# Control transformer, 630 VA

**Who needs it, and why**
Builders of machine control cabinets need a single-phase isolating transformer. It feeds contactors, relays and valves from two phases of the machine's supply and keeps the two circuits apart.

**Electrical**
- Supply 380, 400 or 420 V, 50/60 Hz, chosen on site
- Output 230 V within 5%, 630 VA continuous
- Inrush at most 30 A rms over the first cycle
- EN 61558: 4 kV withstand between the circuits and to earth; 12.6 mm creepage between the circuits (pollution degree 3)
- Earth terminal to mounting foot: at most 0.1 Ω

**Fitting**
- Vertical panel with four M6 screws, 122 mm across and 107.5 mm up
- One fitter must be able to hang it alone
- At most 170 mm wide, 145 mm up the panel and 160 mm out from it
- At most 11 kg

**Wiring**
- Rigid wire to 4 mm² or flexible to 2.5 mm², the earth wire too
- Supply and load terminals work with a 0.6 x 3.5 mm screwdriver
- IP20 with the wires fitted or not
- Each connection withstands a 60 N pull on its wire and a 50 N push of the screwdriver

**Environment**
- Still cabinet air at 40 °C, sometimes damp; no fan

**Volume and supply**
- 8,000 a year
- We have a press shop, machining, moulding, winding, welding and resin treatment. Regular suppliers offer castings, extrusions, turned and headed parts, laser cutting, heat treatment, plating and standard hardware.

**Design reasoning**

**Iron and copper inside 170 x 145 mm**

The output needs 630 / 230 = 2.74 A, and the input about 1.71 A at 400 V. The size limits and the inrush limit settle the core.

A ring core would be light. But it has no joint, so it keeps much of its flux after switch-off, and the next switching can drive it deep into saturation. With 30 A allowed, I prefer stamped E and I sheets, whose butt joints let the flux fall.

Next is the sheet size. EI 174 is wider than the 170 mm limit. EI 120 has a 20 x 60 mm window. After bobbin, margins and clearances, about 13.4 x 42.6 = 570 mm² is left for wire, where my 664 turns take about 1,000. Cutting the turns to suit would need a stack of some 145 mm, which uses up the 145 mm of panel height before the coil ends are added. EI 150 fits: 50 mm tongue, 25 x 75 mm windows and a 66 mm stack of 0.5 mm M400-50A. At 97% fill that is 32 cm² of iron. With 404 turns on 400 V, the flux density is 400 / (4.44 x 50 x 404 x 0.0032) = 1.39 T.

The primary has 424 turns of 1.0 mm wire, tapped at 384 and 404. The volts per turn are then the same on 380, 400 and 420 V. The secondary has 240 turns of 1.32 mm wire. Current densities are 1.71 / 0.785 = 2.2 and 2.74 / 1.37 = 2.0 A/mm².

I wind the secondary first and the primary over it. Once the iron saturates, the primary's inductance follows the area that it encloses. That is about 84 x 105 mm outside against 63 x 82 mm inside, some 1.6 times as much once the corners are rounded. Its longer turns also add resistance. Both hold the inrush down, at the price of more copper.

**Keeping the supply out of the control circuit**

Windings side by side would be easy to separate, but their leakage would be several times higher, and contactor coils are just the load that suffers from it. So the windings are concentric, with a 1 mm film barrier from flange to flange. The wire stops 6 mm short of each flange, where margin tape fills the room. The surface path between the windings is 6 + 1 + 6 = 13 mm.

Folded films line the windows beside the outer legs. They overhang the stack by 10.5 mm at each end.

The leads are the windings' own wire in glass sleeves, so the coil has no buried joint. The upper margin tapes are wound tight round the sleeves and anchor them. Each sleeve has to start about 10 mm inside its winding, or the lead would shorten the path along the margin. The model still starts it at the winding's edge.

**Terminals beside the yoke**

The yoke's top is 133 mm from the panel. A terminal block as tall as mine, 34.5 mm, would reach 167 mm if it stood there. I therefore give the bobbin a rail in front of the yoke, and the blocks end at 144.6 mm with their markers.

Three identical two-pole blocks use one mould and leave two places empty between input and output. Live metal there is 22.5 - 5.6 = 16.9 mm apart, from cage to cage. Each block has two split posts that latch in the rail's pockets. A keel below its screws stands on a rib of the flange; without it, the screwdriver's 50 N would act on the posts about 15 mm in front of the rail.

In each pole a steel cage draws the wire up against a tinned brass bar. The alternative, a screw straight onto the wire, cuts strands. The cage opens 3.75 mm and travels 3.6 mm. An M3 screw at 0.5 Nm gives about 0.5 / (0.2 x 0.003) = 830 N. On the cage's 0.9 mm floor that means 830 x 4.7 / 8 / 0.675 = 720 MPa. Soft DC01 would open up, so the cage has to be case hardened, which its specification doesn't say yet. The force closes through metal and never through plastic.

The leads rise behind the cages into forks in the bars and are soldered through open wells, 14 mm deep. That depth keeps fingers off, but a 3.2 mm soldering tip has only about 1.2 mm on each side.

**Earth and foot**

The earth lug can't simply be bolted through the core, since a through bolt and the core's weld would make a shorted turn. I press a knurled steel bush 14 mm into one corner hole of the I pack and bolt the lug to its flange with a short M6. The bolt's force stays in the bush. Under the lug's tongue hangs an M4 clamp with a 2.9 mm channel on each side of the screw.

The foot is 2 mm steel with a raised deck, welded under the E pack. Its two front slots are open. The fitter sets two lower screws, stands the transformer on them and steadies it while adding the upper two through closed slots. At rest, the ends of 15 mm slots would come level with the upper screws, so he might have to lift it by a few tenths of a millimetre. With only one hand free for 9.8 kg he could drop it, so the upper slots are 16 mm long and run 1 mm further up. The earth lug hides the lower left screw from a straight driver, so that one needs a spanner. The weight, 96 N at about 70 mm from the panel, pulls with 96 x 70 / 107.5 = 63 N on the upper pair. That bends the ramp to about 63 x 21 / 53 = 25 MPa.

**How the pieces are made**

At 8,000 a year, dies and moulds suit nearly everything.
- The laminations are stamped and interlocked in the die. Foot, lug and earth clamp come from progressive dies, the cages from a multi-slide, and the bars are blanked flat.
- Bobbin (PA6-GF30 V0), housings and markers (PA6 V0) are moulded. They need draft, and pockets that open along a pull or a slide.
- Bush and terminal screws are cold headed, then threaded and tempered.
- Barrier, margins and paper wrap are wound from the roll. Liners and label are die cut.

I buy the M6 x 12 bolt, its toothed washer, the M4 x 10 earth screw and its spring washer.

**Order of assembly**

1. Wind the coil, binding the leads into the margins, and fold on the liners.
2. Weld the E pack to the foot and lower the coil over the tongue.
3. Press the bush into the I pack, set that on top and weld the two outer joints.
4. Crank the leads, mask their ends and the bush, impregnate with varnish and bake.
5. Load the housings with cages, screws, bars and markers. Latch them on the rail over the leads, then solder.
6. Fit the earth lug and clamp, stake the clamp screw's tip, label and test.

**Against the brief**

- **Supply voltages:** met, by two taps and the winding's end. The unused ones stay live inside their housings.
- **Output:** met by calculation. Open, it gives 400 x 240 / 404 = 238 V. Hot windings of about 4.0 and 1.1 Ω take some 7 V, which leaves 231 V. Both lie within 218.5 to 241.5 V.
- **Continuous load at 40 °C:** to be tested. Copper loses about 20 W and iron 25 W. Over roughly 0.07 m² at 10 W/m²K that is a rise of 64 K, so the surface nears 104 °C. The insulation is class B, for which EN 61558 allows windings 120 °C. That leaves only some 16 K for hotter turns inside; if they need more, the insulation must go up to class F.
- **Damp:** to be tested, with the 4 kV applied after humidity treatment.
- **Inrush:** to be tested. I estimate 24 A rms over the first cycle, but with a peak near 57 A, so a fast breaker may still object; the instructions must ask for a slow one.
- **Creepage:** not met until the sleeves start inside their windings; then 13 mm on nominal sizes. A 0.6 mm barrier would give 12.6 mm, with nothing spare. With 1 mm, tapes 0.2 mm too narrow, beside a film of full width, still give 5.8 + 1 + 5.8 = 12.6 mm; the price is a primary 0.8 mm wider. Narrower tape or a narrow barrier film would eat into the path, so both widths have to be checked.
- **4 kV and 0.1 Ω:** to be tested on every unit. The earth path relies on the knurl biting bare sheet edges, and on the welds.
- **Size:** met, 150 x 129 x 144.6 mm against 170 x 145 x 160 mm.
- **Mass:** met, 9.8 kg against 11 kg.
- **Panel screws and hanging alone:** met, with 7 mm slots on 122 x 107.5 mm; at rest on the lower screws, the upper slots have 1 mm to spare above theirs.
- **Wires:** met. Rigid 4 mm² wire is at most 2.7 mm across, in seven strands. The throats are 3 x 3.4 mm, and the earth channels are 2.9 mm wide and open 3 mm.
- **Screwdriver:** met. The driver holes narrow to 3.9 mm, which passes the 3.5 mm blade and traps the 4.8 mm screw head.
- **IP20:** to be tested with the standard finger. The wells are at most 5.8 mm wide, with metal 14 mm down, but a raised cage stands less than 4 mm behind its 5 mm wide mouth.
- **60 N pull:** to be tested, for the clamps' grip. The posts see only 60 / 38 = 1.6 MPa in shear.
- **50 N push:** to be tested. The keel sees only about 6 MPa of compression, but it stands on a narrow finger of the flange between two lead slots. Alone, that would reach 50 x 19.5 / 7.4 = 130 MPa at its root, so it needs the baked coil behind it. The flange's draft leaves about 0.5 mm between them; unless resin is shown to fill that, the rib must be deepened. The earth lug reaches 50 x 15.25 / 4.1 = 185 MPa at its bend, which soft brass wouldn't bear, so the lug is stamped from half-hard strip, which yields above 250 MPa.

The weakest point in production is soldering down the narrow wells. The wells' depth has to stay, as it keeps fingers off the joints. So this is open until a soldering trial gives sound joints and unmelted walls; failing that, the tip must be slimmer.

design.py (build123d, millimetres) builds the pieces and their assembly, and ends with product, the parts list, where each made piece names the folder of its shop programs. Its other words: bodies: what moves as one, the first standing still; joins: how the copies of a body hold; joints: a tree, each at 0 in the pose drawn; stops: copies that meet at the end of a range; couples: gears, screws, belts and cables; followers: pushed along until they touch; order: each copy with the way it comes from, and how far; show: about six seconds of the product at work; stands: false if it is held, hung or bolted down; mounted: what a wall, door or bench holds; set: formed after fitting; in_place: wound, tied or threaded where it sits; yearly: how many are made in a year; spec: the ratings, loads, sizes and flows of such a product; harnesses: wires and cables with their ends, holds and runs, cut to length.

FILE: design.py
"""Single-phase control and isolating transformer: 630 VA, 400 V +-5% to 230 V, 50/60 Hz.
It is built into a cabinet, which gives it the fuses on both sides and the earth wire."""
from collections import namedtuple
from math import pi, radians, tan

from build123d import *


DRAFT = 0.5
SLOPE = tan(radians(DRAFT))
UP = (Align.CENTER, Align.CENTER, Align.MIN)
DOWN = (Align.CENTER, Align.CENTER, Align.MAX)

# Foot plate, for four M6 screws on 122 x 107.5
FOOT_W, FOOT_L, FOOT_T, FOOT_BEND, FOOT_R = 150, 129, 2, 2, 1.5
DECK_W, DECK_Y, DECK_Z, RAMP, EAR_Y = 142, 35, 8, 45, 43.5
RAMP_Y = DECK_Y + (DECK_Z - FOOT_T) / tan(radians(RAMP))
FOOT_LINE = [(DECK_Y, DECK_Z - FOOT_T / 2), (RAMP_Y, FOOT_T / 2), (FOOT_L / 2, FOOT_T / 2)]
FIX_X, FIX_Y, FIX_W = 122, 107.5, 7
FIX_L, FIX_SPARE = 15, 1  # closed slots at the back, which run on past the upper screws by the spare
VENT_W, VENT_FLAT = 62, 5.2
VENT_TOP, VENT_SLANT = 3.5, 6  # the opening's place and length along the ramp

# Core: EI 150 laminations, about 130 sheets a pack
CORE_W, STACK, SHEET = 150, 66, 0.5
LEG, TONGUE, WINDOW_H = CORE_W / 6, CORE_W / 3, CORE_W / 2
CORE_HOLE, HOLE_X, WELD_GROOVE = 7.8, (CORE_W - LEG) / 2, 0.8
WINDOW_Z = DECK_Z + LEG
JOINT_Z = WINDOW_Z + WINDOW_H
LABEL_W, LABEL_L, LABEL_T, LABEL_R, LABEL_Y = 70, 36, 0.1, 3, -3

# Bobbin for EI 150: the bore is 0.3 to 1 over tongue and stack, and takes a pack that is one sheet over
BORE_W, BORE_L, TUBE_WALL = TONGUE + 0.3, STACK + 0.9, 2
BORE_LEAD = 1.2  # chamfer where the tongue enters
TUBE = (BORE_W / 2 + TUBE_WALL, BORE_L / 2 + TUBE_WALL, TUBE_WALL)
BOBBIN_H, FLANGE_W, FLANGE_L, FLANGE_T, FLANGE_R = 74, 98.5, 123, 2.2, 13
PITCH, POCKETS, POCKET_L, SLOTS = 7.5, 12, 4, 8
RAIL_W, RAIL_Z, RAIL_H, RAIL_WALL, RAIL_RIM = 91, 94.7, 10, 1.1, 1.2
RAIL_Y = TUBE[1] + POCKET_L + RAIL_WALL
SLOT_W, FINGER_R = 4.2, 1.6  # open to the rim, so that the winder lays in a tap's sleeve from the side
SLOT_Y = 35.8  # root of the lead slots
RIB_T, RIB_H, RIB_END, RIB_Y = 1.2, 3.5, 0.35, 60
RIB_X = [-43, *[i * PITCH for i in range(-5, 6)], 43]
LINER_T, LINER_L, LINER_FOLD, LINER_BEND = 0.25, 87, 3.4, 0.25
LINER_X = TONGUE / 2 + LEG - 0.3  # clear of the outer legs
LINER_LINE = [(x, (BOBBIN_H + LINER_T) / 2) for x in (-LINER_T / 2, -LINER_FOLD)]
BOBBIN_Z = WINDOW_Z + LINER_T

# Coil; an outline is half width, half length, bulge and corner radius
TAPS, PRIMARY_WIRE = {380: 384, 400: 404, 420: 424}, 1.0  # volts: turns
SECONDARY_TURNS, SECONDARY_WIRE = 240, 1.32
SECONDARY = (36.2, 46.5, 3, 11)  # innermost, as a primary wound outside draws less inrush
PRIMARY = (46.6, 57.4, 4.5, 21.4)
BARRIER_T, MARGIN, WRAP_T = 1, 6, 0.4  # two margins and the barrier give 13 of creepage, for 12.6 with narrow tape
COIL_H = BOBBIN_H - 2 * FLANGE_T
WIRE_H = COIL_H - 2 * MARGIN
COIL_Z, MARGIN_Z = BOBBIN_Z + BOBBIN_H / 2, (WIRE_H + MARGIN) / 2

# Terminal metalwork, for rigid wire to 4 mm2 or flexible to 2.5
BAR_T, BAR_W, BAR_Z, BAR_TIP, BAR_R = 1.2, 3.6, 19.2, -4.6, 0.3
TOOTH_Y, TOOTH_L, TAIL_Y, TAIL_W, BAR_END, FORK_W, FORK_L = 3.9, 1.3, 5, 4.3, 12.5, 1.6, 3
FORK_FLARE = 0.5  # guides the lead into the fork at the foot of the well
CAGE_W, CAGE_L, CAGE_T, CAGE_BEND, LAP_END, TRAVEL, SHUT_GAP = 5.6, 5, 0.9, 0.45, 1.85, 3.6, 0.15
CAGE_X, CAGE_TOP, CAGE_FLOOR = (CAGE_W - CAGE_T) / 2, 2 * CAGE_T + CAGE_BEND, -(BAR_T + TRAVEL + SHUT_GAP + CAGE_T / 2)
CAGE_LINE = [(LAP_END, CAGE_T / 2), (-CAGE_X, CAGE_T / 2), (-CAGE_X, CAGE_FLOOR), (CAGE_X, CAGE_FLOOR),
             (CAGE_X, CAGE_TOP - CAGE_T / 2), (-CAGE_W / 2, CAGE_TOP - CAGE_T / 2)]
APRON_W, APRON_Y = 2.2, -4
APRON_LINE = [(0, CAGE_FLOOR), (APRON_Y, CAGE_FLOOR), (APRON_Y, CAGE_FLOOR - TRAVEL)]
SCREW_D, SCREW_PITCH, SCREW_L, THREAD_L = 3, 0.5, 6.4, 5.9
SHANK_D = SCREW_D - 0.65 * SCREW_PITCH
HEAD_D, HEAD_H, DRIVE_W, DRIVE_H = 4.8, 1.8, 0.7, 0.9  # slot for a 0.6 x 3.5 blade, ISO 2380

# Terminal housing: y from the screws' axes, z from its front lower edge
BLOCK_W, BLOCK_H, FRONT, BACK, HEEL_Y, HEEL_Z = 14.9, 34.5, -8.3, 17.4, 14.3, 4.5
SEAT_Z, LEDGE_Y, LEDGE_T, LEDGE_H = 18, 19.5, 1.6, 4.6
NOSE, NOSE_Z, NOSE_H = 0.7, 31.3, 1.6
WELL_Y, WELL_L, CELL_W = 5.9, 10.2, 5.7
DRIVER_D, COLLAR_D, WAIST_L, WAIST_H = 4, 5.6, 2.8, 5
MOUTH_W, MOUTH_H, MOUTH_R, FUNNEL_L = 5, 9.4, 0.2, 3.2
THROAT_W, THROAT_H, THROAT_R, CORBEL = 3, 3.4, 0.6, 0.3  # the throat's roof hides the bar's tip
CORING_Y, CORING_L, CORING_H, PLAY = -6.5, 1.6, 11.5, 0.2
# Split posts that fill the rail's pockets; crush ribs take up resin and tolerance, barbs catch under the cross walls
POST_W, POST_Y, SPRING_T, SLIT_W, BARB, BARB_L = 6.1, HEEL_Y + 2 * PLAY + RAIL_WALL, 1.6, 1, 0.7, 2.5
POST_L = LEDGE_Y - POST_Y
BAR_TOP = BAR_Z + BAR_T
ROOF_Z = BAR_TOP + SCREW_L + HEAD_H + PLAY
BARB_Z = SEAT_Z - RAIL_H - 2 * PLAY
LEAN = (SEAT_Z - BARB_Z) * SLOPE
KEEL_L = 8  # the middle wall runs down to a rib of the flange, under the screws
MARKER_W, MARKER_L, MARKER_T, MARKER_R, MARKER_Y, GROOVE_H = 7.3, 4.2, 0.8, 0.6, -4.9, 0.7
HOLLOW_W, HOLLOW_L, HOLLOW_H = 5.4, 2.4, 10.5  # coring under the markers
PEG_H, PEG_T, PEG_GRIP = 2, 0.55, 0.1  # a marker's hollow peg sticks in that coring
BLOCK_X = [-3 * PITCH, -PITCH, 3 * PITCH]
BLOCK_Y, BLOCK_Z = RAIL_WALL - RAIL_Y - POST_Y, BOBBIN_Z + RAIL_Z - SEAT_Z
POLE_X = [x + side * PITCH / 2 for x in BLOCK_X for side in (-1, 1)]  # 0, 380, 400, 420 V in; 0, 230 V out

# Leads: the winding's own wire in a class F glass sleeve, rising from its layer at y; a tap is a loop, so it has two legs
Lead = namedtuple("Lead", "pole volts amps legs sleeve_d y free_length")
LEADS = {
    "Secondary": [Lead(5, 0, 2.74, 1, 2.6, -37.3, 30), Lead(6, 230, 2.74, 1, 2.6, -43, 28)],
    "Primary": [Lead(1, 0, 1.8, 1, 2.3, -47.6, 28), Lead(2, 380, 1.8, 2, 3.9, -53.5, 31),
                Lead(3, 400, 1.71, 2, 3.9, -54, 32), Lead(4, 420, 1.63, 1, 2.3, -55, 32)],
}
FORK_Y = BLOCK_Y + BAR_END - FORK_L + PRIMARY_WIRE  # a tap's legs stand one behind the other in the fork's root
CRANK_Z, CRANK_H = BOBBIN_Z + BOBBIN_H, 5  # each lead is cranked under its block, which leaves slack for heat and hum

# Earth terminal, for the same wire as the others: y from the lug's back, z from its bolt
LUG_W, LUG_T, LUG_BEND, LUG_R, LUG_TOP, LUG_DROP, LUG_L = 11, 1.5, 1.2, 0.5, 9, 6.5, 20
SHELF_Z = LUG_TOP - LUG_T / 2
LUG_LINE = [(-LUG_L, SHELF_Z), (-LUG_T / 2, SHELF_Z), (-LUG_T / 2, -LUG_DROP)]
NECK_Y, NECK_W, EARTH_Y, BOLT_HOLE, EARTH_HOLE = 9, 8.9, 16, 6.4, 4.3
CLAMP_W = 12.2  # a little wider than the lug, for a 2.9 channel on each side of the screw
CLAMP_L, CLAMP_T, CLAMP_BEND, CHEEK_H, CHEEK_R, CLAMP_TRAVEL = 8, 1.2, 0.6, 4.2, 0.8, 3
CHEEK_LINE = [((CLAMP_W - CLAMP_T) / 2, z) for z in (-CLAMP_T / 2, CHEEK_H)]
COLLAR_H = 1.3  # drawn and tapped under the clamp
EARTH_D, EARTH_PITCH, EARTH_L, LOCK_T = 4, 0.7, 10, 0.9
STAKE_D, STAKE_Z = 4.6, LOCK_T + LUG_T + CLAMP_TRAVEL + CLAMP_T + COLLAR_H  # stops the clamp before its cheeks leave the lug
BOLT_D, BOLT_PITCH, WASHER_D, WASHER_T, WASHER_TEETH = 6, 1, 11, 0.7, 12
BUSH_D, BUSH_L, BUSH_T, BUSH_LEAD = CORE_HOLE + 0.1, 14, 1.5, 0.3  # knurled, in the bare corner hole
LUG_X, LUG_Y, LUG_Z = -HOLE_X, -STACK / 2 - BUSH_T - WASHER_T, JOINT_Z + LEG / 2


def folded(points, thickness, radius):
    """Section of a bent strip about its middle line."""
    with BuildSketch() as section:
        with BuildLine():
            FilletPolyline(*points, radius=radius + thickness / 2)
        trace(line_width=thickness)
    return section.sketch


def drafted(x, y, radius):
    """Rounded rectangle whose sides fall away to front and back by the draft."""
    end = x - y * SLOPE
    with BuildSketch() as outline:
        Polygon((x, 0), (end, y), (-end, y), (-x, 0), (-end, -y), (end, -y), align=None)
        fillet([v for v in outline.vertices() if abs(v.Y) > 1], radius)
    return outline.sketch


def bulged(x, y, bulge, radius, grow=0):
    """Outline of a winding: flat in the windows, bulging outside them."""
    with BuildSketch() as outline:
        with BuildLine():
            for side in (-1, 1):
                arc = ThreePointArc((side * x, side * (y - bulge)), (0, side * y), (-side * x, side * (y - bulge)))
                Line(arc @ 1, (-side * x, -side * (y - bulge)))
        make_face()
        fillet(outline.vertices(), radius)
        if grow:
            offset(amount=grow)
    return outline.sketch


def layer(outside, inside, height, leads=()):
    with BuildPart() as ring:
        with BuildSketch():
            add(outside)
            add(inside, mode=Mode.SUBTRACT)
            for lead in leads:  # the tape is wound tight round each sleeve, as its strain relief
                with Locations((POLE_X[lead.pole - 1], lead.y)):
                    Circle(lead.sleeve_d / 2, mode=Mode.SUBTRACT)
        extrude(amount=height / 2, both=True)
    return ring.part


def make_foot_plate():
    with BuildPart() as foot:
        with BuildSketch(Plane.YZ):
            add(folded([(-y, z) for y, z in FOOT_LINE[::-1]] + FOOT_LINE, FOOT_T, FOOT_BEND))
        extrude(amount=FOOT_W / 2, both=True)
        with BuildSketch() as plan:
            with GridLocations(0, FOOT_L / 2 + EAR_Y, 1, 2):
                Rectangle(FOOT_W, FOOT_L / 2 - EAR_Y)
            with GridLocations(FIX_X, 0, 2, 1), Locations((0, -(FIX_Y + FIX_L) / 2)):
                SlotOverall(2 * FIX_L, FIX_W, rotation=90, mode=Mode.SUBTRACT)
            fillet([v for v in plan.vertices() if not EAR_Y + 1 < abs(v.Y) < FOOT_L / 2 - 1], FOOT_R)
            with GridLocations(FIX_X, 0, 2, 1), Locations((0, (FIX_Y + FIX_SPARE) / 2)):
                SlotOverall(FIX_L + FIX_SPARE, FIX_W, rotation=90, mode=Mode.SUBTRACT)
            Rectangle(DECK_W, 2 * EAR_Y)
            with GridLocations(0, 2 * EAR_Y - VENT_FLAT, 1, 2):
                RectangleRounded(VENT_W, VENT_FLAT, FOOT_R, mode=Mode.SUBTRACT)
        extrude(amount=DECK_Z, mode=Mode.INTERSECT)
        # the openings run on up the ramps
        for turn in (0, 180):
            with BuildSketch(Plane(Rot(Z=turn) * Pos(0, *FOOT_LINE[0]) * Rot(X=-RAMP))), Locations((0, VENT_TOP + VENT_SLANT / 2)):
                RectangleRounded(VENT_W, VENT_SLANT, FOOT_R)
            extrude(amount=FOOT_T, both=True, mode=Mode.SUBTRACT)
    return foot.part


def make_e_pack():
    with BuildPart() as pack:
        with BuildSketch(Plane.XZ) as sheet:
            Rectangle(CORE_W, LEG + WINDOW_H, align=(Align.CENTER, Align.MIN))
            chamfer(sheet.vertices().group_by(Axis.Y)[-1], WELD_GROOVE)
            with Locations((0, LEG + WINDOW_H / 2)), GridLocations(TONGUE + LEG, 0, 2, 1):
                Rectangle(LEG, WINDOW_H, mode=Mode.SUBTRACT)
            with Locations((-HOLE_X, LEG / 2), (HOLE_X, LEG / 2)):
                Circle(CORE_HOLE / 2, mode=Mode.SUBTRACT)
        extrude(amount=STACK / 2, both=True)
    return pack.part


def make_i_pack():
    with BuildPart() as pack:
        with BuildSketch(Plane.XZ) as sheet:
            Rectangle(CORE_W, LEG, align=(Align.CENTER, Align.MIN))
            chamfer(sheet.vertices().group_by(Axis.Y)[0], WELD_GROOVE)
            with Locations((-HOLE_X, LEG / 2), (HOLE_X, LEG / 2)):
                Circle(CORE_HOLE / 2, mode=Mode.SUBTRACT)
        extrude(amount=STACK / 2, both=True)
    return pack.part


def bobbin_hollows():
    """The bore, the yoke's room between the rails, and the rails' pockets."""
    y, z = BORE_L / 2 + BOBBIN_H / 2 * SLOPE, RAIL_Z + RAIL_RIM
    top = y + (z - BOBBIN_H) * SLOPE
    with BuildPart() as hollows:
        for length in (BOBBIN_H / 2, -BOBBIN_H / 2):
            with BuildSketch(Plane.XY.offset(BOBBIN_H / 2)):
                Rectangle(BORE_W, BORE_L)
            extrude(amount=length, taper=-DRAFT)
        with BuildSketch():
            Rectangle(BORE_W + 2 * BORE_LEAD, BORE_L + 2 * BORE_LEAD)
        extrude(amount=BORE_LEAD, taper=45)
        with BuildSketch(Plane.YZ):
            Polygon((-y, BOBBIN_H), (y, BOBBIN_H), (top, z), (-top, z), align=None)
        extrude(amount=CORE_W / 2, both=True)
        with BuildSketch(Plane.XY.offset(RAIL_Z)), GridLocations(PITCH, 2 * TUBE[1] + POCKET_L, POCKETS, 2):
            Rectangle(PITCH - RAIL_WALL, POCKET_L)
        extrude(amount=-RAIL_H, taper=DRAFT)
    return hollows.part


def make_bobbin():
    wall_y, tip = TUBE[1], FLANGE_L / 2
    with BuildPart() as rail:  # a wall along the yoke, with an overhanging row of pockets
        with BuildSketch(Plane.XY.offset(BOBBIN_H)), Locations((0, BORE_L / 2)):
            Trapezoid(RAIL_W, RAIL_Y - BORE_L / 2, 90 - DRAFT, align=(Align.CENTER, Align.MIN))
        extrude(amount=RAIL_Z - BOBBIN_H)
        with Locations((0, wall_y, RAIL_Z - RAIL_H)):
            Box(FLANGE_W, tip, RAIL_Z, align=(Align.CENTER, Align.MIN, Align.MAX), mode=Mode.SUBTRACT)
        with BuildSketch(Plane.XZ.offset(-wall_y)) as wall, Locations((0, BOBBIN_H)):
            Rectangle(RAIL_W + RAIL_RIM, RAIL_Z + RAIL_RIM - BOBBIN_H, align=(Align.CENTER, Align.MIN))
            fillet(wall.vertices().group_by(Axis.Y)[-1], RAIL_RIM)
        extrude(amount=TUBE_WALL)
        # a web under every second cross wall
        with BuildSketch(Plane.XY.offset(BOBBIN_H)), Locations((0, wall_y)), GridLocations(2 * PITCH, 0, POCKETS // 2, 1):
            Trapezoid(RIB_T, POCKET_L, 90 - DRAFT, align=(Align.CENTER, Align.MIN))
        extrude(amount=RAIL_Z - RAIL_H - BOBBIN_H)
        for x in RIB_X:
            with BuildSketch(Plane.XZ.offset(-wall_y)), Locations((x, BOBBIN_H)):
                Rectangle(RIB_T, RIB_H, align=(Align.CENTER, Align.MIN))
            with BuildSketch(Plane.XZ.offset(-RIB_Y)), Locations((x, BOBBIN_H)):
                Rectangle(RIB_T - 2 * (RIB_Y - wall_y) * SLOPE, RIB_END, align=(Align.CENTER, Align.MIN))
            loft(ruled=True)
    with BuildPart() as bobbin:
        # flanges, the upper one slotted for the leads
        with BuildSketch():
            add(drafted(FLANGE_W / 2, tip, FLANGE_R))
        extrude(amount=FLANGE_T)
        with BuildSketch(Plane.XY.offset(BOBBIN_H)) as flange:
            add(drafted(FLANGE_W / 2, tip, FLANGE_R))
            with PolarLocations(0, 2), Locations((0, -tip)), GridLocations(PITCH, 0, SLOTS, 1):
                Trapezoid(SLOT_W, tip - SLOT_Y, 90 - DRAFT, align=(Align.CENTER, Align.MIN), mode=Mode.SUBTRACT)
            fillet([v for v in flange.vertices() if abs(v.Y) > tip - 1 and abs(v.X) < SLOTS * PITCH / 2], FINGER_R)
        extrude(amount=-FLANGE_T)
        with BuildSketch(Plane.YZ), Locations((0, BOBBIN_H / 2)), PolarLocations(0, 2, start_angle=90):
            Trapezoid(COIL_H + 2 * tip * SLOPE, tip, 90 + DRAFT, align=(Align.CENTER, Align.MIN))
        extrude(amount=FLANGE_W, both=True, mode=Mode.SUBTRACT)
        # tube, and a terminal rail with its ribs on each side
        with BuildSketch():
            add(drafted(*TUBE))
        extrude(amount=BOBBIN_H)
        with PolarLocations(0, 2):
            add(rail.part)
        add(bobbin_hollows(), mode=Mode.SUBTRACT)
    return bobbin.part


def make_primary():
    return layer(bulged(*PRIMARY), bulged(*SECONDARY, BARRIER_T), WIRE_H)


def make_barrier():
    return layer(bulged(*SECONDARY, BARRIER_T), bulged(*SECONDARY), COIL_H)


def make_secondary():
    return layer(bulged(*SECONDARY), drafted(*TUBE), WIRE_H)


def make_primary_margin(leads=()):
    """Tape that keeps the end turns off a flange"""
    return layer(bulged(*PRIMARY), bulged(*SECONDARY, BARRIER_T), MARGIN, leads)


def make_secondary_margin(leads=()):
    return layer(bulged(*SECONDARY), drafted(*TUBE), MARGIN, leads)


def make_primary_lead_margin():
    return make_primary_margin(LEADS["Primary"])


def make_secondary_lead_margin():
    return make_secondary_margin(LEADS["Secondary"])


def make_outer_wrap():
    return layer(bulged(*PRIMARY, WRAP_T), bulged(*PRIMARY), COIL_H)


def make_window_liner():
    with BuildPart() as liner:
        with BuildSketch(Plane.XZ):
            add(folded([(x, -z) for x, z in LINER_LINE[::-1]] + LINER_LINE, LINER_T, LINER_BEND))
        extrude(amount=LINER_L / 2, both=True)
    return liner.part


def poles(y):
    return Locations((-PITCH / 2, y), (PITCH / 2, y))


def housing_pockets():
    """Open below: the cages' pockets, the leads' chambers and the coring under the funnels."""
    with BuildPart() as pockets:
        with BuildSketch(Plane.XY.offset(ROOF_Z)), poles(0):
            Rectangle(CELL_W, CAGE_L + PLAY)
        extrude(amount=-ROOF_Z, taper=-DRAFT)
        with BuildSketch(Plane.XY.offset(SEAT_Z)), poles(WELL_Y):
            Rectangle(CELL_W, HEEL_Y - WELL_Y, align=(Align.CENTER, Align.MIN))
        extrude(amount=-SEAT_Z, taper=-DRAFT)
        with BuildSketch(Plane.XY.offset(CORING_H)), poles(CORING_Y):
            Rectangle(CELL_W, CORING_L)
        extrude(amount=-CORING_H, taper=-DRAFT)
        # room for the bars' teeth
        with BuildSketch(Plane.XY.offset(BAR_TOP + PLAY / 2)), poles(0):
            Rectangle(TAIL_W + PLAY, TOOTH_Y + PLAY / 2, align=(Align.CENTER, Align.MIN))
        extrude(amount=-BAR_TOP, taper=-DRAFT)
        # grooves for the aprons, corbelled at the top to seat the bars' tips
        for z, grow in ((0, BAR_Z * SLOPE), (BAR_Z - 2 * CORBEL, 0), (BAR_Z, -CORBEL)):
            with BuildSketch(Plane.XY.offset(z)), poles(0):
                Rectangle(THROAT_W + 2 * grow, PLAY / 2 - BAR_TIP + max(grow, 0), align=(Align.CENTER, Align.MAX))
        for side in (0, 1):
            loft(pockets.pending_faces[side::2], ruled=True)
    return pockets.part


def housing_funnels():
    """Open to the front: the wire entries."""
    middle = (PITCH / 2, BAR_Z - PLAY - THROAT_H / 2)
    with BuildPart() as funnels:
        with BuildSketch(Plane.XZ.offset(-FRONT)), Locations(middle):
            RectangleRounded(MOUTH_W, MOUTH_H, MOUTH_R)
        with BuildSketch(Plane.XZ.offset(-FRONT - FUNNEL_L)) as throat, Locations(middle):
            RectangleRounded(THROAT_W, THROAT_H, THROAT_R)
        loft(ruled=True)
        extrude(throat.sketch, amount=FRONT + FUNNEL_L - BAR_TIP)
        mirror(about=Plane.YZ)
    return funnels.part


def housing_slots():
    """Open to the back: the ways along which the bars are pushed in."""
    with BuildPart() as slots:
        for width, y in ((BAR_W, BAR_TIP), (TAIL_W, TAIL_Y)):
            with BuildSketch(Plane.YZ.offset(PITCH / 2)), Locations((y - PLAY / 2, BAR_Z)):
                length, height = LEDGE_Y - y + PLAY / 2, BAR_T + PLAY / 4
                Polygon((0, 0), (length, 0), (length, height + length * SLOPE), (0, height), align=None)
            extrude(amount=width / 2 + PLAY / 4, both=True)
        mirror(about=Plane.YZ)
    return slots.part


def make_terminal_housing():
    middle, tip_z = (PITCH / 2, POST_Y + POST_L / 2), BARB_Z - BARB_L
    with BuildPart() as posts:
        with BuildSketch(Plane.XY.offset(SEAT_Z)), Locations(middle):
            Rectangle(POST_W, POST_L)
            with Locations((0, POST_L / 2)), GridLocations(POST_W - SPRING_T, 0, 2, 1):
                RegularPolygon(POCKET_L - POST_L, 4)
        extrude(amount=BARB_Z - SEAT_Z, taper=DRAFT)
        for z, less, barb in ((BARB_Z, LEAN, BARB), (tip_z, BARB, 0)):
            with BuildSketch(Plane.XY.offset(z)), Locations(middle), Locations((barb / 2, 0)):
                Rectangle(POST_W - 2 * less + barb, POST_L - 2 * less)
        loft(ruled=True)
        with BuildSketch(Plane.XY.offset(SEAT_Z)), Locations(middle), Locations(((POST_W - SLIT_W) / 2 - SPRING_T, 0)):
            Rectangle(SLIT_W, POCKET_L)
        extrude(amount=tip_z - SEAT_Z, taper=-DRAFT, mode=Mode.SUBTRACT)
        mirror(about=Plane.YZ)
    with BuildPart() as housing:
        with BuildSketch(Plane.YZ):
            Polygon((FRONT, 0), (HEEL_Y - SEAT_Z * SLOPE, HEEL_Z), (HEEL_Y, SEAT_Z), (LEDGE_Y, SEAT_Z),
                    (LEDGE_Y, SEAT_Z + LEDGE_T), (BACK, SEAT_Z + LEDGE_H), (BACK - SEAT_Z * SLOPE, BLOCK_H),
                    (FRONT + NOSE / 2, BLOCK_H), (FRONT - NOSE, NOSE_Z + NOSE_H), (FRONT - NOSE, NOSE_Z),
                    (FRONT, NOSE_Z - NOSE / 2), align=None)
        extrude(amount=BLOCK_W, both=True)
        with BuildSketch():
            add(drafted(BLOCK_W / 2, BLOCK_H, NOSE))
        extrude(amount=BLOCK_H, mode=Mode.INTERSECT)
        add([housing_pockets(), housing_funnels(), housing_slots()], mode=Mode.SUBTRACT)
        # solder wells, stepped over the posts' roots; driver holes and the coring between their collars
        for z, length in ((SEAT_Z, HEEL_Y - WELL_Y), (SEAT_Z + LEDGE_H, WELL_L)):
            grow = (z - SEAT_Z) * SLOPE
            with BuildSketch(Plane.XY.offset(z)), poles(WELL_Y + length / 2):
                Rectangle(CELL_W - PLAY + 2 * grow, length)
            extrude(amount=BLOCK_H - z, taper=-DRAFT, mode=Mode.SUBTRACT)
        with BuildSketch(Plane.XY.offset(BLOCK_H)), poles(0):
            Circle(DRIVER_D / 2)
        extrude(amount=BAR_TOP - BLOCK_H, taper=DRAFT, mode=Mode.SUBTRACT)
        with BuildSketch(Plane.XY.offset(BLOCK_H)):
            Rectangle(3 * PITCH, WAIST_L)
            with GridLocations(PITCH, 0, 4, 1):
                Circle(COLLAR_D / 2, mode=Mode.SUBTRACT)
        extrude(amount=-WAIST_H, taper=DRAFT, mode=Mode.SUBTRACT)
        # groove for the markers, cored beneath
        with Locations((0, MARKER_Y, BLOCK_H)):
            Box(BLOCK_W, MARKER_L + PLAY, GROOVE_H, align=DOWN, mode=Mode.SUBTRACT)
        with BuildSketch(Plane.XY.offset(BLOCK_H - GROOVE_H)), poles(MARKER_Y):
            Rectangle(HOLLOW_W, HOLLOW_L)
        extrude(amount=-HOLLOW_H, taper=DRAFT, mode=Mode.SUBTRACT)
        add(posts.part)
        # keel, cut to the slope of the rib that it stands on
        with BuildSketch(Plane.XY.offset(HEEL_Z)):
            Rectangle(RIB_T, KEEL_L)
        extrude(amount=-2 * HEEL_Z, taper=DRAFT)
        split(bisect_by=Plane((0, -RIB_Y - BLOCK_Y, BOBBIN_Z + BOBBIN_H + RIB_END - BLOCK_Z), z_dir=(0, RIB_END - RIB_H, RIB_Y - TUBE[1])))
    return housing.part


def make_clamp_cage():
    with BuildPart() as cage:  # the screw runs through both lapped ends; the apron shuts the entry under a raised floor
        with BuildSketch(Plane.XZ):
            add(folded(CAGE_LINE, CAGE_T, CAGE_BEND))
        extrude(amount=CAGE_L / 2, both=True)
        with BuildSketch(Plane.YZ):
            add(folded(APRON_LINE, CAGE_T, CAGE_BEND))
        extrude(amount=APRON_W / 2, both=True)
        Cylinder(SCREW_D / 2, 2 * CAGE_TOP, mode=Mode.SUBTRACT)
    return cage.part


def bar_side():
    """Half of the bar's outline: tip, latching tooth, tail and the fork's mouth."""
    x, wide = BAR_W / 2, TAIL_W / 2
    return [(x - BAR_R, BAR_TIP), (x, BAR_TIP + BAR_R), (x, TOOTH_Y - TOOTH_L), (wide, TOOTH_Y), (x, TOOTH_Y),
            (x, TAIL_Y), (wide, TAIL_Y), (wide, BAR_END), (FORK_W / 2 + FORK_FLARE, BAR_END), (FORK_W / 2, BAR_END - FORK_FLARE)]


def make_current_bar():
    with BuildPart() as bar:
        with BuildSketch():
            Polygon(*bar_side(), *[(-x, y) for x, y in bar_side()[::-1]], align=None)
            with Locations((0, BAR_END)):  # open fork for a winding's end, or both legs of a tap
                SlotOverall(2 * FORK_L, FORK_W, rotation=90, mode=Mode.SUBTRACT)
        extrude(amount=BAR_T)
    return bar.part


def make_terminal_screw():
    with BuildPart() as screw:
        Cylinder(SCREW_D / 2, THREAD_L, align=UP)
        Cylinder(SHANK_D / 2, SCREW_L, align=UP)
        with Locations((0, 0, SCREW_L)):
            Cylinder(HEAD_D / 2, HEAD_H, align=UP)
        chamfer(screw.faces().sort_by(Axis.Z)[-1].edges(), SCREW_PITCH / 2)
        with Locations((0, 0, SCREW_L + HEAD_H)):
            Box(HEAD_D, DRIVE_W, DRIVE_H, align=DOWN, mode=Mode.SUBTRACT)
    return screw.part


def make_marker():
    with BuildPart() as marker:
        with BuildSketch():
            RectangleRounded(MARKER_W, MARKER_L, MARKER_R)
        extrude(amount=MARKER_T)
        with BuildSketch():
            Rectangle(HOLLOW_W + PEG_GRIP, HOLLOW_L + PEG_GRIP)
        extrude(amount=-PEG_H, taper=DRAFT)
        chamfer(marker.faces().sort_by(Axis.Z)[0].edges(), PLAY)
        with BuildSketch():
            Rectangle(HOLLOW_W - 2 * PEG_T, HOLLOW_L - 2 * PEG_T)
        extrude(amount=-PEG_H, taper=-DRAFT, mode=Mode.SUBTRACT)
    return marker.part


def make_earth_lug():
    with BuildPart() as lug:
        with BuildSketch(Plane.YZ):
            add(folded(LUG_LINE, LUG_T, LUG_BEND))
        extrude(amount=LUG_W / 2, both=True)
        with Locations((0, -NECK_Y - LUG_L / 2, SHELF_Z)), GridLocations(NECK_W + LUG_W, 0, 2, 1):
            Box(LUG_W, LUG_L, LUG_T, mode=Mode.SUBTRACT)
        fillet(lug.edges().filter_by(Axis.Z).group_by(Axis.Z)[-1], LUG_R)
        fillet(lug.edges().filter_by(Axis.Y).group_by(Axis.Z)[0], LUG_R)
        Cylinder(BOLT_HOLE / 2, 2 * LUG_T, rotation=(90, 0, 0), mode=Mode.SUBTRACT)
        with Locations((0, -EARTH_Y, SHELF_Z)):
            Cylinder(EARTH_HOLE / 2, LUG_T, mode=Mode.SUBTRACT)
    return lug.part


def make_earth_clamp():
    with BuildPart() as clamp:
        with BuildSketch(Plane.XZ):
            add(folded([(-x, z) for x, z in CHEEK_LINE[::-1]] + CHEEK_LINE, CLAMP_T, CLAMP_BEND))
        extrude(amount=CLAMP_L / 2, both=True)
        fillet(clamp.edges().filter_by(Axis.X).group_by(Axis.Z)[-1], CHEEK_R)
        Cylinder((EARTH_D + CLAMP_T) / 2, CLAMP_T + COLLAR_H, align=DOWN)
        Hole(EARTH_D / 2)
    return clamp.part


def make_earth_bush():
    with BuildPart() as bush:  # the lug is clamped on its flange, so the bolt's force passes through no lamination
        Cylinder(BUSH_D / 2, BUSH_L, align=DOWN)
        chamfer(bush.faces().sort_by(Axis.Z)[0].edges(), BUSH_LEAD)
        Cylinder(WASHER_D / 2, BUSH_T, align=UP)
        Cylinder(BOLT_D / 2, 2 * BUSH_L, mode=Mode.SUBTRACT)
    return bush.part


def make_rating_label():
    with BuildPart() as label:
        with BuildSketch():
            RectangleRounded(LABEL_W, LABEL_L, LABEL_R)
        extrude(amount=LABEL_T)
    return label.part


def make_earth_screw(d=EARTH_D, length=EARTH_L, head_d=8, head_h=3.1):
    with BuildPart() as screw:  # ISO 7045, its tip staked after fitting
        Cylinder(head_d / 2, head_h, align=UP)
        fillet(screw.faces().sort_by(Axis.Z)[-1].edges(), 0.6 * head_h)
        Cylinder(d / 2, length, align=DOWN)
        with Locations((0, 0, -STAKE_Z)):
            Cylinder(STAKE_D / 2, length - STAKE_Z, align=DOWN)
        for plane in (Plane.XZ, Plane.YZ):
            with BuildSketch(plane):
                Polygon((-d / 2, head_h), (-d / 6, head_h / 3), (d / 6, head_h / 3), (d / 2, head_h), align=None)
            extrude(amount=d / 8, both=True, mode=Mode.SUBTRACT)
    return screw.part


def make_lug_bolt(d=BOLT_D, length=12, head_d=10, key=5):
    with BuildPart() as bolt:  # ISO 4762; short, as a through bolt would make a shorted turn with the weld
        Cylinder(head_d / 2, d, align=UP)
        fillet(bolt.faces().sort_by(Axis.Z)[-1].edges(), d / 10)
        Cylinder(d / 2, length, align=DOWN)
        with BuildSketch(Plane.XY.offset(d)):
            RegularPolygon(key / 2, 6, major_radius=False)
        extrude(amount=-d / 2, mode=Mode.SUBTRACT)
    return bolt.part


def make_spring_washer(bore=4.1, outside=7.6):
    with BuildPart() as washer:  # DIN 127 B, pressed flat
        with BuildSketch():
            Circle(outside / 2)
            Circle(bore / 2, mode=Mode.SUBTRACT)
            Rectangle(LOCK_T / 2, outside, align=(Align.CENTER, Align.MIN), mode=Mode.SUBTRACT)
        extrude(amount=LOCK_T)
    return washer.part


def make_toothed_washer():
    with BuildPart() as washer:
        with BuildSketch():
            Circle(WASHER_D / 2)
            Circle(BOLT_HOLE / 2, mode=Mode.SUBTRACT)
            with PolarLocations(WASHER_D / 2, WASHER_TEETH):
                Rectangle(3 * WASHER_T, WASHER_T, mode=Mode.SUBTRACT)
        extrude(amount=WASHER_T)
    return washer.part


if __name__ == "__main__":
    liner, housing, marker = make_window_liner(), make_terminal_housing(), make_marker()
    cage, bar, screw = make_clamp_cage(), make_current_bar(), make_terminal_screw()
    assembly = Compound(children=[
        Location((0, 0, 0)) * make_foot_plate(),  # Foot plate-1
        Location((0, 0, DECK_Z)) * make_e_pack(),  # E pack-1
        Location((0, 0, JOINT_Z)) * make_i_pack(),  # I pack-1
        Location((0, 0, BOBBIN_Z)) * make_bobbin(),  # Bobbin-1
        Location((0, 0, COIL_Z)) * make_primary(),  # Primary winding-1
        Location((0, 0, COIL_Z)) * make_barrier(),  # Barrier-1
        Location((0, 0, COIL_Z)) * make_secondary(),  # Secondary winding-1
        Location((0, 0, COIL_Z - MARGIN_Z)) * make_primary_margin(),  # Primary margin-1
        Location((0, 0, COIL_Z + MARGIN_Z)) * make_primary_lead_margin(),  # Primary lead margin-1
        Location((0, 0, COIL_Z - MARGIN_Z)) * make_secondary_margin(),  # Secondary margin-1
        Location((0, 0, COIL_Z + MARGIN_Z)) * make_secondary_lead_margin(),  # Secondary lead margin-1
        Location((0, 0, COIL_Z)) * make_outer_wrap(),  # Outer wrap-1
        *[Rot(Z=turn) * Location((LINER_X, 0, COIL_Z)) * liner for turn in (0, 180)],  # Window liner
        *[Location((x, BLOCK_Y, BLOCK_Z)) * housing for x in BLOCK_X],  # Terminal housing
        *[Location((x, BLOCK_Y, BLOCK_Z + BAR_Z)) * bar for x in POLE_X],  # Current bar
        *[Location((x, BLOCK_Y, BLOCK_Z + BAR_TOP)) * cage for x in POLE_X],  # Clamp cage
        *[Location((x, BLOCK_Y, BLOCK_Z + BAR_TOP)) * screw for x in POLE_X],  # Terminal screw
        *[Location((x, BLOCK_Y + MARKER_Y, BLOCK_Z + BLOCK_H - GROOVE_H)) * marker for x in POLE_X],  # Marker
        Location((LUG_X, -STACK / 2, LUG_Z), (90, 0, 0)) * make_earth_bush(),  # Earth bush-1
        Location((LUG_X, LUG_Y, LUG_Z), (-90, 0, 0)) * make_toothed_washer(),  # Toothed washer-1
        Location((LUG_X, LUG_Y, LUG_Z)) * make_earth_lug(),  # Earth lug-1
        Location((LUG_X, LUG_Y - LUG_T, LUG_Z), (90, 0, 0)) * make_lug_bolt(),  # Lug bolt-1
        Location((LUG_X, LUG_Y - EARTH_Y, LUG_Z + LUG_TOP)) * make_spring_washer(),  # Spring washer-1
        Location((LUG_X, LUG_Y - EARTH_Y, LUG_Z + LUG_TOP - LUG_T)) * make_earth_clamp(),  # Earth clamp-1
        Location((LUG_X, LUG_Y - EARTH_Y, LUG_Z + LUG_TOP + LOCK_T)) * make_earth_screw(),  # Earth screw-1
        Location((0, LABEL_Y, JOINT_Z + LEG)) * make_rating_label(),  # Rating label-1
    ])

X, Y, Z = [1, 0, 0], [0, 1, 0], [0, 0, 1]
POLES = list(enumerate(POLE_X, 1))
EARTH_AT = [LUG_X, LUG_Y - EARTH_Y, LUG_Z + LUG_TOP]
SHUT, EARTH_OPEN = 360 * TRAVEL / SCREW_PITCH, 360 * CLAMP_TRAVEL / EARTH_PITCH
VARNISH = "#1d1d20 paint"  # the black impregnating resin
WOUND_ON = {"Secondary margin": "Bobbin", "Secondary lead margin": "Bobbin", "Secondary winding": "Bobbin",
            "Barrier": "Secondary winding", "Primary margin": "Barrier", "Primary lead margin": "Barrier",
            "Primary winding": "Barrier", "Outer wrap": "Primary winding"}


def thread(male, d, pitch, length):
    return [{"male": male, "d": d, "pitch": pitch, "from": [0, 0, 0], "to": [0, 0, length]}]


def harness(side, wire):
    """A winding's leads: brought out as it is wound, and soldered through the wells once the blocks are lowered over them"""
    winding, size = f"{side} winding-1", f"{pi * wire ** 2 / 4:.2f} mm2 enamelled brown"
    ends, holds, runs, wires = {}, {}, [], []
    for lead in LEADS[side]:
        x, legs = POLE_X[lead.pole - 1], {"row": Y, "pitch": wire}
        coil, margin, fork = (f"{place} {lead.volts} V" for place in ("coil", "margin", "fork"))
        ends[coil] = {"on": winding, "by": "lead", "at": [x, lead.y, COIL_Z + WIRE_H / 2], "out": Z, **legs}
        # the tinned tip is hooked forward over the bar before soldering; the hook isn't drawn
        ends[fork] = {"on": f"Current bar-{lead.pole}", "by": "solder", "at": [x, FORK_Y, BLOCK_Z + BAR_TOP], "out": [0, 0, -1], **legs,
                      "after": f"@block {(lead.pole + 1) // 2}"}
        holds[margin] = {"by": f"{side} lead margin-1", "at": [x, lead.y, COIL_Z + MARGIN_Z], "along": Z}
        crank = [[x, lead.y, CRANK_Z], [x, FORK_Y, CRANK_Z + CRANK_H]]
        runs.append({"via": [coil, MARGIN / 2, margin, lead.free_length, *crank, fork], "cover": "sleeve", "dressed": True})
        wires += [[f"{side} {lead.volts} V", f"{coil}.{leg}", f"{fork}.{leg}", size, lead.amps] for leg in range(1, lead.legs + 1)]
    return {"name": f"{side} leads", "after": winding, "ends": ends, "holds": holds, "runs": runs, "wires": wires}


def block_steps(n):
    steps = [{"put": [f"Terminal housing-{n}"]}]
    for i in (2 * n - 1, 2 * n):
        steps += [
            {"group": f"clamp {i}", "steps": [{"put": [f"Clamp cage-{i}"]}, {"put": [f"Terminal screw-{i}"], "from": Z, "travel": 5}]},
            {"put": [f"@clamp {i}"], "from": [0, 0, -1], "travel": 32},
            {"put": [f"Current bar-{i}"], "from": Y, "travel": 30},
            {"put": [f"Marker-{i}"], "from": Z, "travel": 5}]
    return [{"group": f"block {n}", "steps": steps}, {"put": [f"@block {n}"], "from": Z, "travel": 40}]


product = {
    "name": "Single-phase control isolation transformer 630 VA",
    "yearly": 8000,
    "pieces": {
        "Foot plate": {"folder": "foot_plate", "material": "steel DC01", "finish": VARNISH},
        "E pack": {"folder": "e_pack", "material": "electrical steel M400-50A", "finish": VARNISH},
        "I pack": {"folder": "i_pack", "material": "electrical steel M400-50A", "finish": VARNISH},
        "Bobbin": {"folder": "bobbin", "material": "PA6-GF30 V0", "finish": "black plastic"},
        "Primary winding": {"folder": "primary", "material": "copper winding", "finish": "copper"},  # both windings lie under enamel and resin
        "Barrier": {"folder": "barrier", "material": "insulation winding", "finish": "#e6dfc4 plastic"},
        "Secondary winding": {"folder": "secondary", "material": "copper winding", "finish": "copper"},
        **{name: {"folder": name.lower().replace(" ", "_"), "material": "insulation winding", "finish": VARNISH}
           for name in WOUND_ON if "margin" in name},
        "Outer wrap": {"folder": "outer_wrap", "material": "insulation winding", "finish": VARNISH},
        "Window liner": {"folder": "window_liner", "material": "polyester film", "finish": "#24251f plastic"},
        "Terminal housing": {"folder": "terminal_housing", "material": "PA6 V0", "finish": "#ff9a2e plastic"},
        "Current bar": {"folder": "current_bar", "material": "brass C260", "finish": "tin"},
        "Clamp cage": {"folder": "clamp_cage", "material": "steel DC01", "finish": "zinc steel",
                       "threads": thread(False, SCREW_D, SCREW_PITCH, CAGE_TOP)},
        "Terminal screw": {"folder": "terminal_screw", "material": "bolt steel 23MnB4", "finish": "zinc steel",
                           "threads": thread(True, SCREW_D, SCREW_PITCH, THREAD_L)},
        "Marker": {"folder": "marker", "material": "PA6 V0", "finish": "white plastic"},
        "Earth lug": {"folder": "earth_lug", "material": "brass C260", "finish": "copper"},  # half-hard strip
        "Earth clamp": {"folder": "earth_clamp", "material": "steel DC01", "finish": "copper"},
        "Earth bush": {"folder": "earth_bush", "material": "bolt steel 23MnB4", "finish": "zinc steel"},
        "Rating label": {"folder": "rating_label", "material": "polyester film", "finish": "white plastic"},
        "Earth screw": {"bought": "pan head screw M4 x 10, ISO 7045, tip staked after fitting", "material": "steel", "finish": "copper",
                        "grams": 2, "set": True, "threads": thread(True, EARTH_D, EARTH_PITCH, -STAKE_Z)},
        "Spring washer": {"bought": "spring lock washer M4, DIN 127 B, 4.1 x 7.6 x 0.9", "material": "spring steel",
                          "finish": "copper", "grams": 0.2},
        "Lug bolt": {"bought": "ISO4762 M6x12", "finish": "zinc steel"},
        "Toothed washer": {"bought": "toothed lock washer M6, DIN 6798 A", "material": "spring steel", "finish": "zinc steel", "grams": 0.3},
    },
    "bodies": {
        "frame": ["Foot plate-1"],
        **{f"screw {i}": [f"Terminal screw-{i}"] for i, x in POLES},
        **{f"cage {i}": [f"Clamp cage-{i}"] for i, x in POLES},
        "earth screw": ["Earth screw-1"],
        "earth clamp": ["Earth clamp-1"],
    },
    "joins": [
        ["E pack-1", "Foot plate-1", "weld"],  # TIG, across the sheets at both ends of the deck; no bead is drawn
        ["I pack-1", "E pack-1", "weld"],  # TIG, only in the two outer grooves; the centre leg just butts
        *[[f"{name}-1", f"{former}-1", "glue"] for name, former in WOUND_ON.items()],
        ["Bobbin-1", "E pack-1", "glue"],
        *[[f"Window liner-{i}", "Bobbin-1", "glue"] for i in (1, 2)],
        *[[f"Terminal housing-{n}", "Bobbin-1", "snap"] for n in (1, 2, 3)],
        *[[f"Current bar-{i}", f"Terminal housing-{(i + 1) // 2}", "snap"] for i, x in POLES],
        *[[f"Marker-{i}", f"Terminal housing-{(i + 1) // 2}", "press"] for i, x in POLES],
        ["Earth bush-1", "I pack-1", "press"],
        ["Rating label-1", "I pack-1", "glue"],
    ],
    "joints": [
        *[{"name": f"screw {i}", "type": "hinge", "on": "frame", "moves": f"screw {i}",
           "at": [x, BLOCK_Y, BLOCK_Z + BAR_TOP], "axis": [0, 0, -1], "range": [0, SHUT]} for i, x in POLES],
        *[{"name": f"cage {i}", "type": "slide", "on": "frame", "moves": f"cage {i}",
           "at": [x, BLOCK_Y, BLOCK_Z + BAR_TOP], "axis": Z, "range": [0, TRAVEL]} for i, x in POLES],
        {"name": "earth clamp", "type": "slide", "on": "frame", "moves": "earth clamp", "at": EARTH_AT, "axis": Z, "range": [-CLAMP_TRAVEL, 0]},
        {"name": "earth screw", "type": "screw", "on": "earth clamp", "moves": "earth screw", "at": EARTH_AT, "axis": Z,
         "pitch": EARTH_PITCH, "range": [0, EARTH_OPEN]},
    ],
    "couples": [
        *[{"follows": f"cage {i}", "drive": f"screw {i}", "ratio": SCREW_PITCH / 360,
           "between": [f"Clamp cage-{i}", f"Terminal screw-{i}"]} for i, x in POLES],
    ],
    "followers": [{"joint": "earth clamp", "between": ["Earth screw-1", "Spring washer-1"], "toward": -1}],  # it hangs on its screw
    "stops": [
        *[{"joint": f"cage {i}", "at": end, "between": [f"Clamp cage-{i}", f"Current bar-{i}"]} for i, x in POLES for end in (0, TRAVEL)],
        {"joint": "earth clamp", "at": 0, "between": ["Earth clamp-1", "Earth lug-1"]},
        {"joint": "earth screw", "at": EARTH_OPEN, "between": ["Earth screw-1", "Earth clamp-1"]},
    ],
    "harnesses": [harness("Secondary", SECONDARY_WIRE), harness("Primary", PRIMARY_WIRE)],  # the core is earthed through its lug, with no wire
    "order": [
        {"put": ["Foot plate-1"]},
        {"put": ["E pack-1"], "from": Z, "travel": 10},
        {"group": "coil", "steps": [
            {"put": ["Bobbin-1"]},
            *[{"put": [f"{name}-1"], "in_place": "wound"} for name in WOUND_ON],  # margins grow with their layers
            {"put": ["Window liner-1"], "from": X, "travel": 10},
            {"put": ["Window liner-2"], "from": [-1, 0, 0], "travel": 10}]},
        {"put": ["@coil"], "from": Z, "travel": 80},
        {"group": "yoke", "steps": [{"put": ["I pack-1"]}, {"put": ["Earth bush-1"], "from": [0, -1, 0], "travel": 20}]},
        {"put": ["@yoke"], "from": Z, "travel": 25},
        *[step for n in (1, 2, 3) for step in block_steps(n)],
        {"put": ["Toothed washer-1"], "from": [0, -1, 0], "travel": 35},
        {"put": ["Earth lug-1"], "from": [0, -1, 0], "travel": 35},
        {"put": ["Lug bolt-1"], "from": [0, -1, 0], "travel": 45},
        {"put": ["Earth clamp-1"], "from": [0, -1, 0], "travel": 20},
        {"put": ["Spring washer-1"], "from": Z, "travel": 25},
        {"put": ["Earth screw-1"], "from": Z, "travel": 25},
        {"put": ["Rating label-1"], "from": Z, "travel": 15},
    ],
    "show": [
        {"move": {"earth screw": EARTH_OPEN}, "seconds": 1.5},
        {"move": {"earth screw": 0}, "seconds": 1.5},
        {"move": {f"screw {i}": SHUT for i in (1, 3, 5, 6)}, "seconds": 3},
    ],
    "stands": False,  # screwed to a cabinet panel
    "mounted": ["Foot plate-1"],
    "spec": {
        "size": [150, 129, 144.5], "grams": 9800, "watts_lost": 45, "cooling": "AN", "ip": 20,
        "volts": 400, "amps": 1.71, "hz": 50, "ka": 0.067,  # at the input; ka with the output shorted
        "watts": 630,  # VA, given out as 2.74 A at 230 V
        "loads": [{"on": "Terminal housing-3", "newtons": 60, "way": [0, -1, 0], "at": [BLOCK_X[2], BLOCK_Y, BLOCK_Z + BAR_Z]},  # pull on a 4 mm2 wire
                  {"on": "Terminal housing-1", "newtons": 50, "way": [0, 0, -1], "at": [BLOCK_X[0], BLOCK_Y, BLOCK_Z + BAR_Z]},  # screwdriver
                  {"on": "Terminal housing-2", "newtons": 30, "way": Z, "at": [BLOCK_X[1], BLOCK_Y + FRONT, BLOCK_Z + BAR_Z]},  # a wire dressed upward
                  {"on": "Earth lug-1", "newtons": 50, "way": [0, 0, -1], "at": EARTH_AT}],
        "mates": [["E pack-1", "EI core 150"], ["Bobbin-1", "EI bobbin 150"], ["Foot plate-1", "holes 122"]],  # slots on 122 x 107.5
    },
}
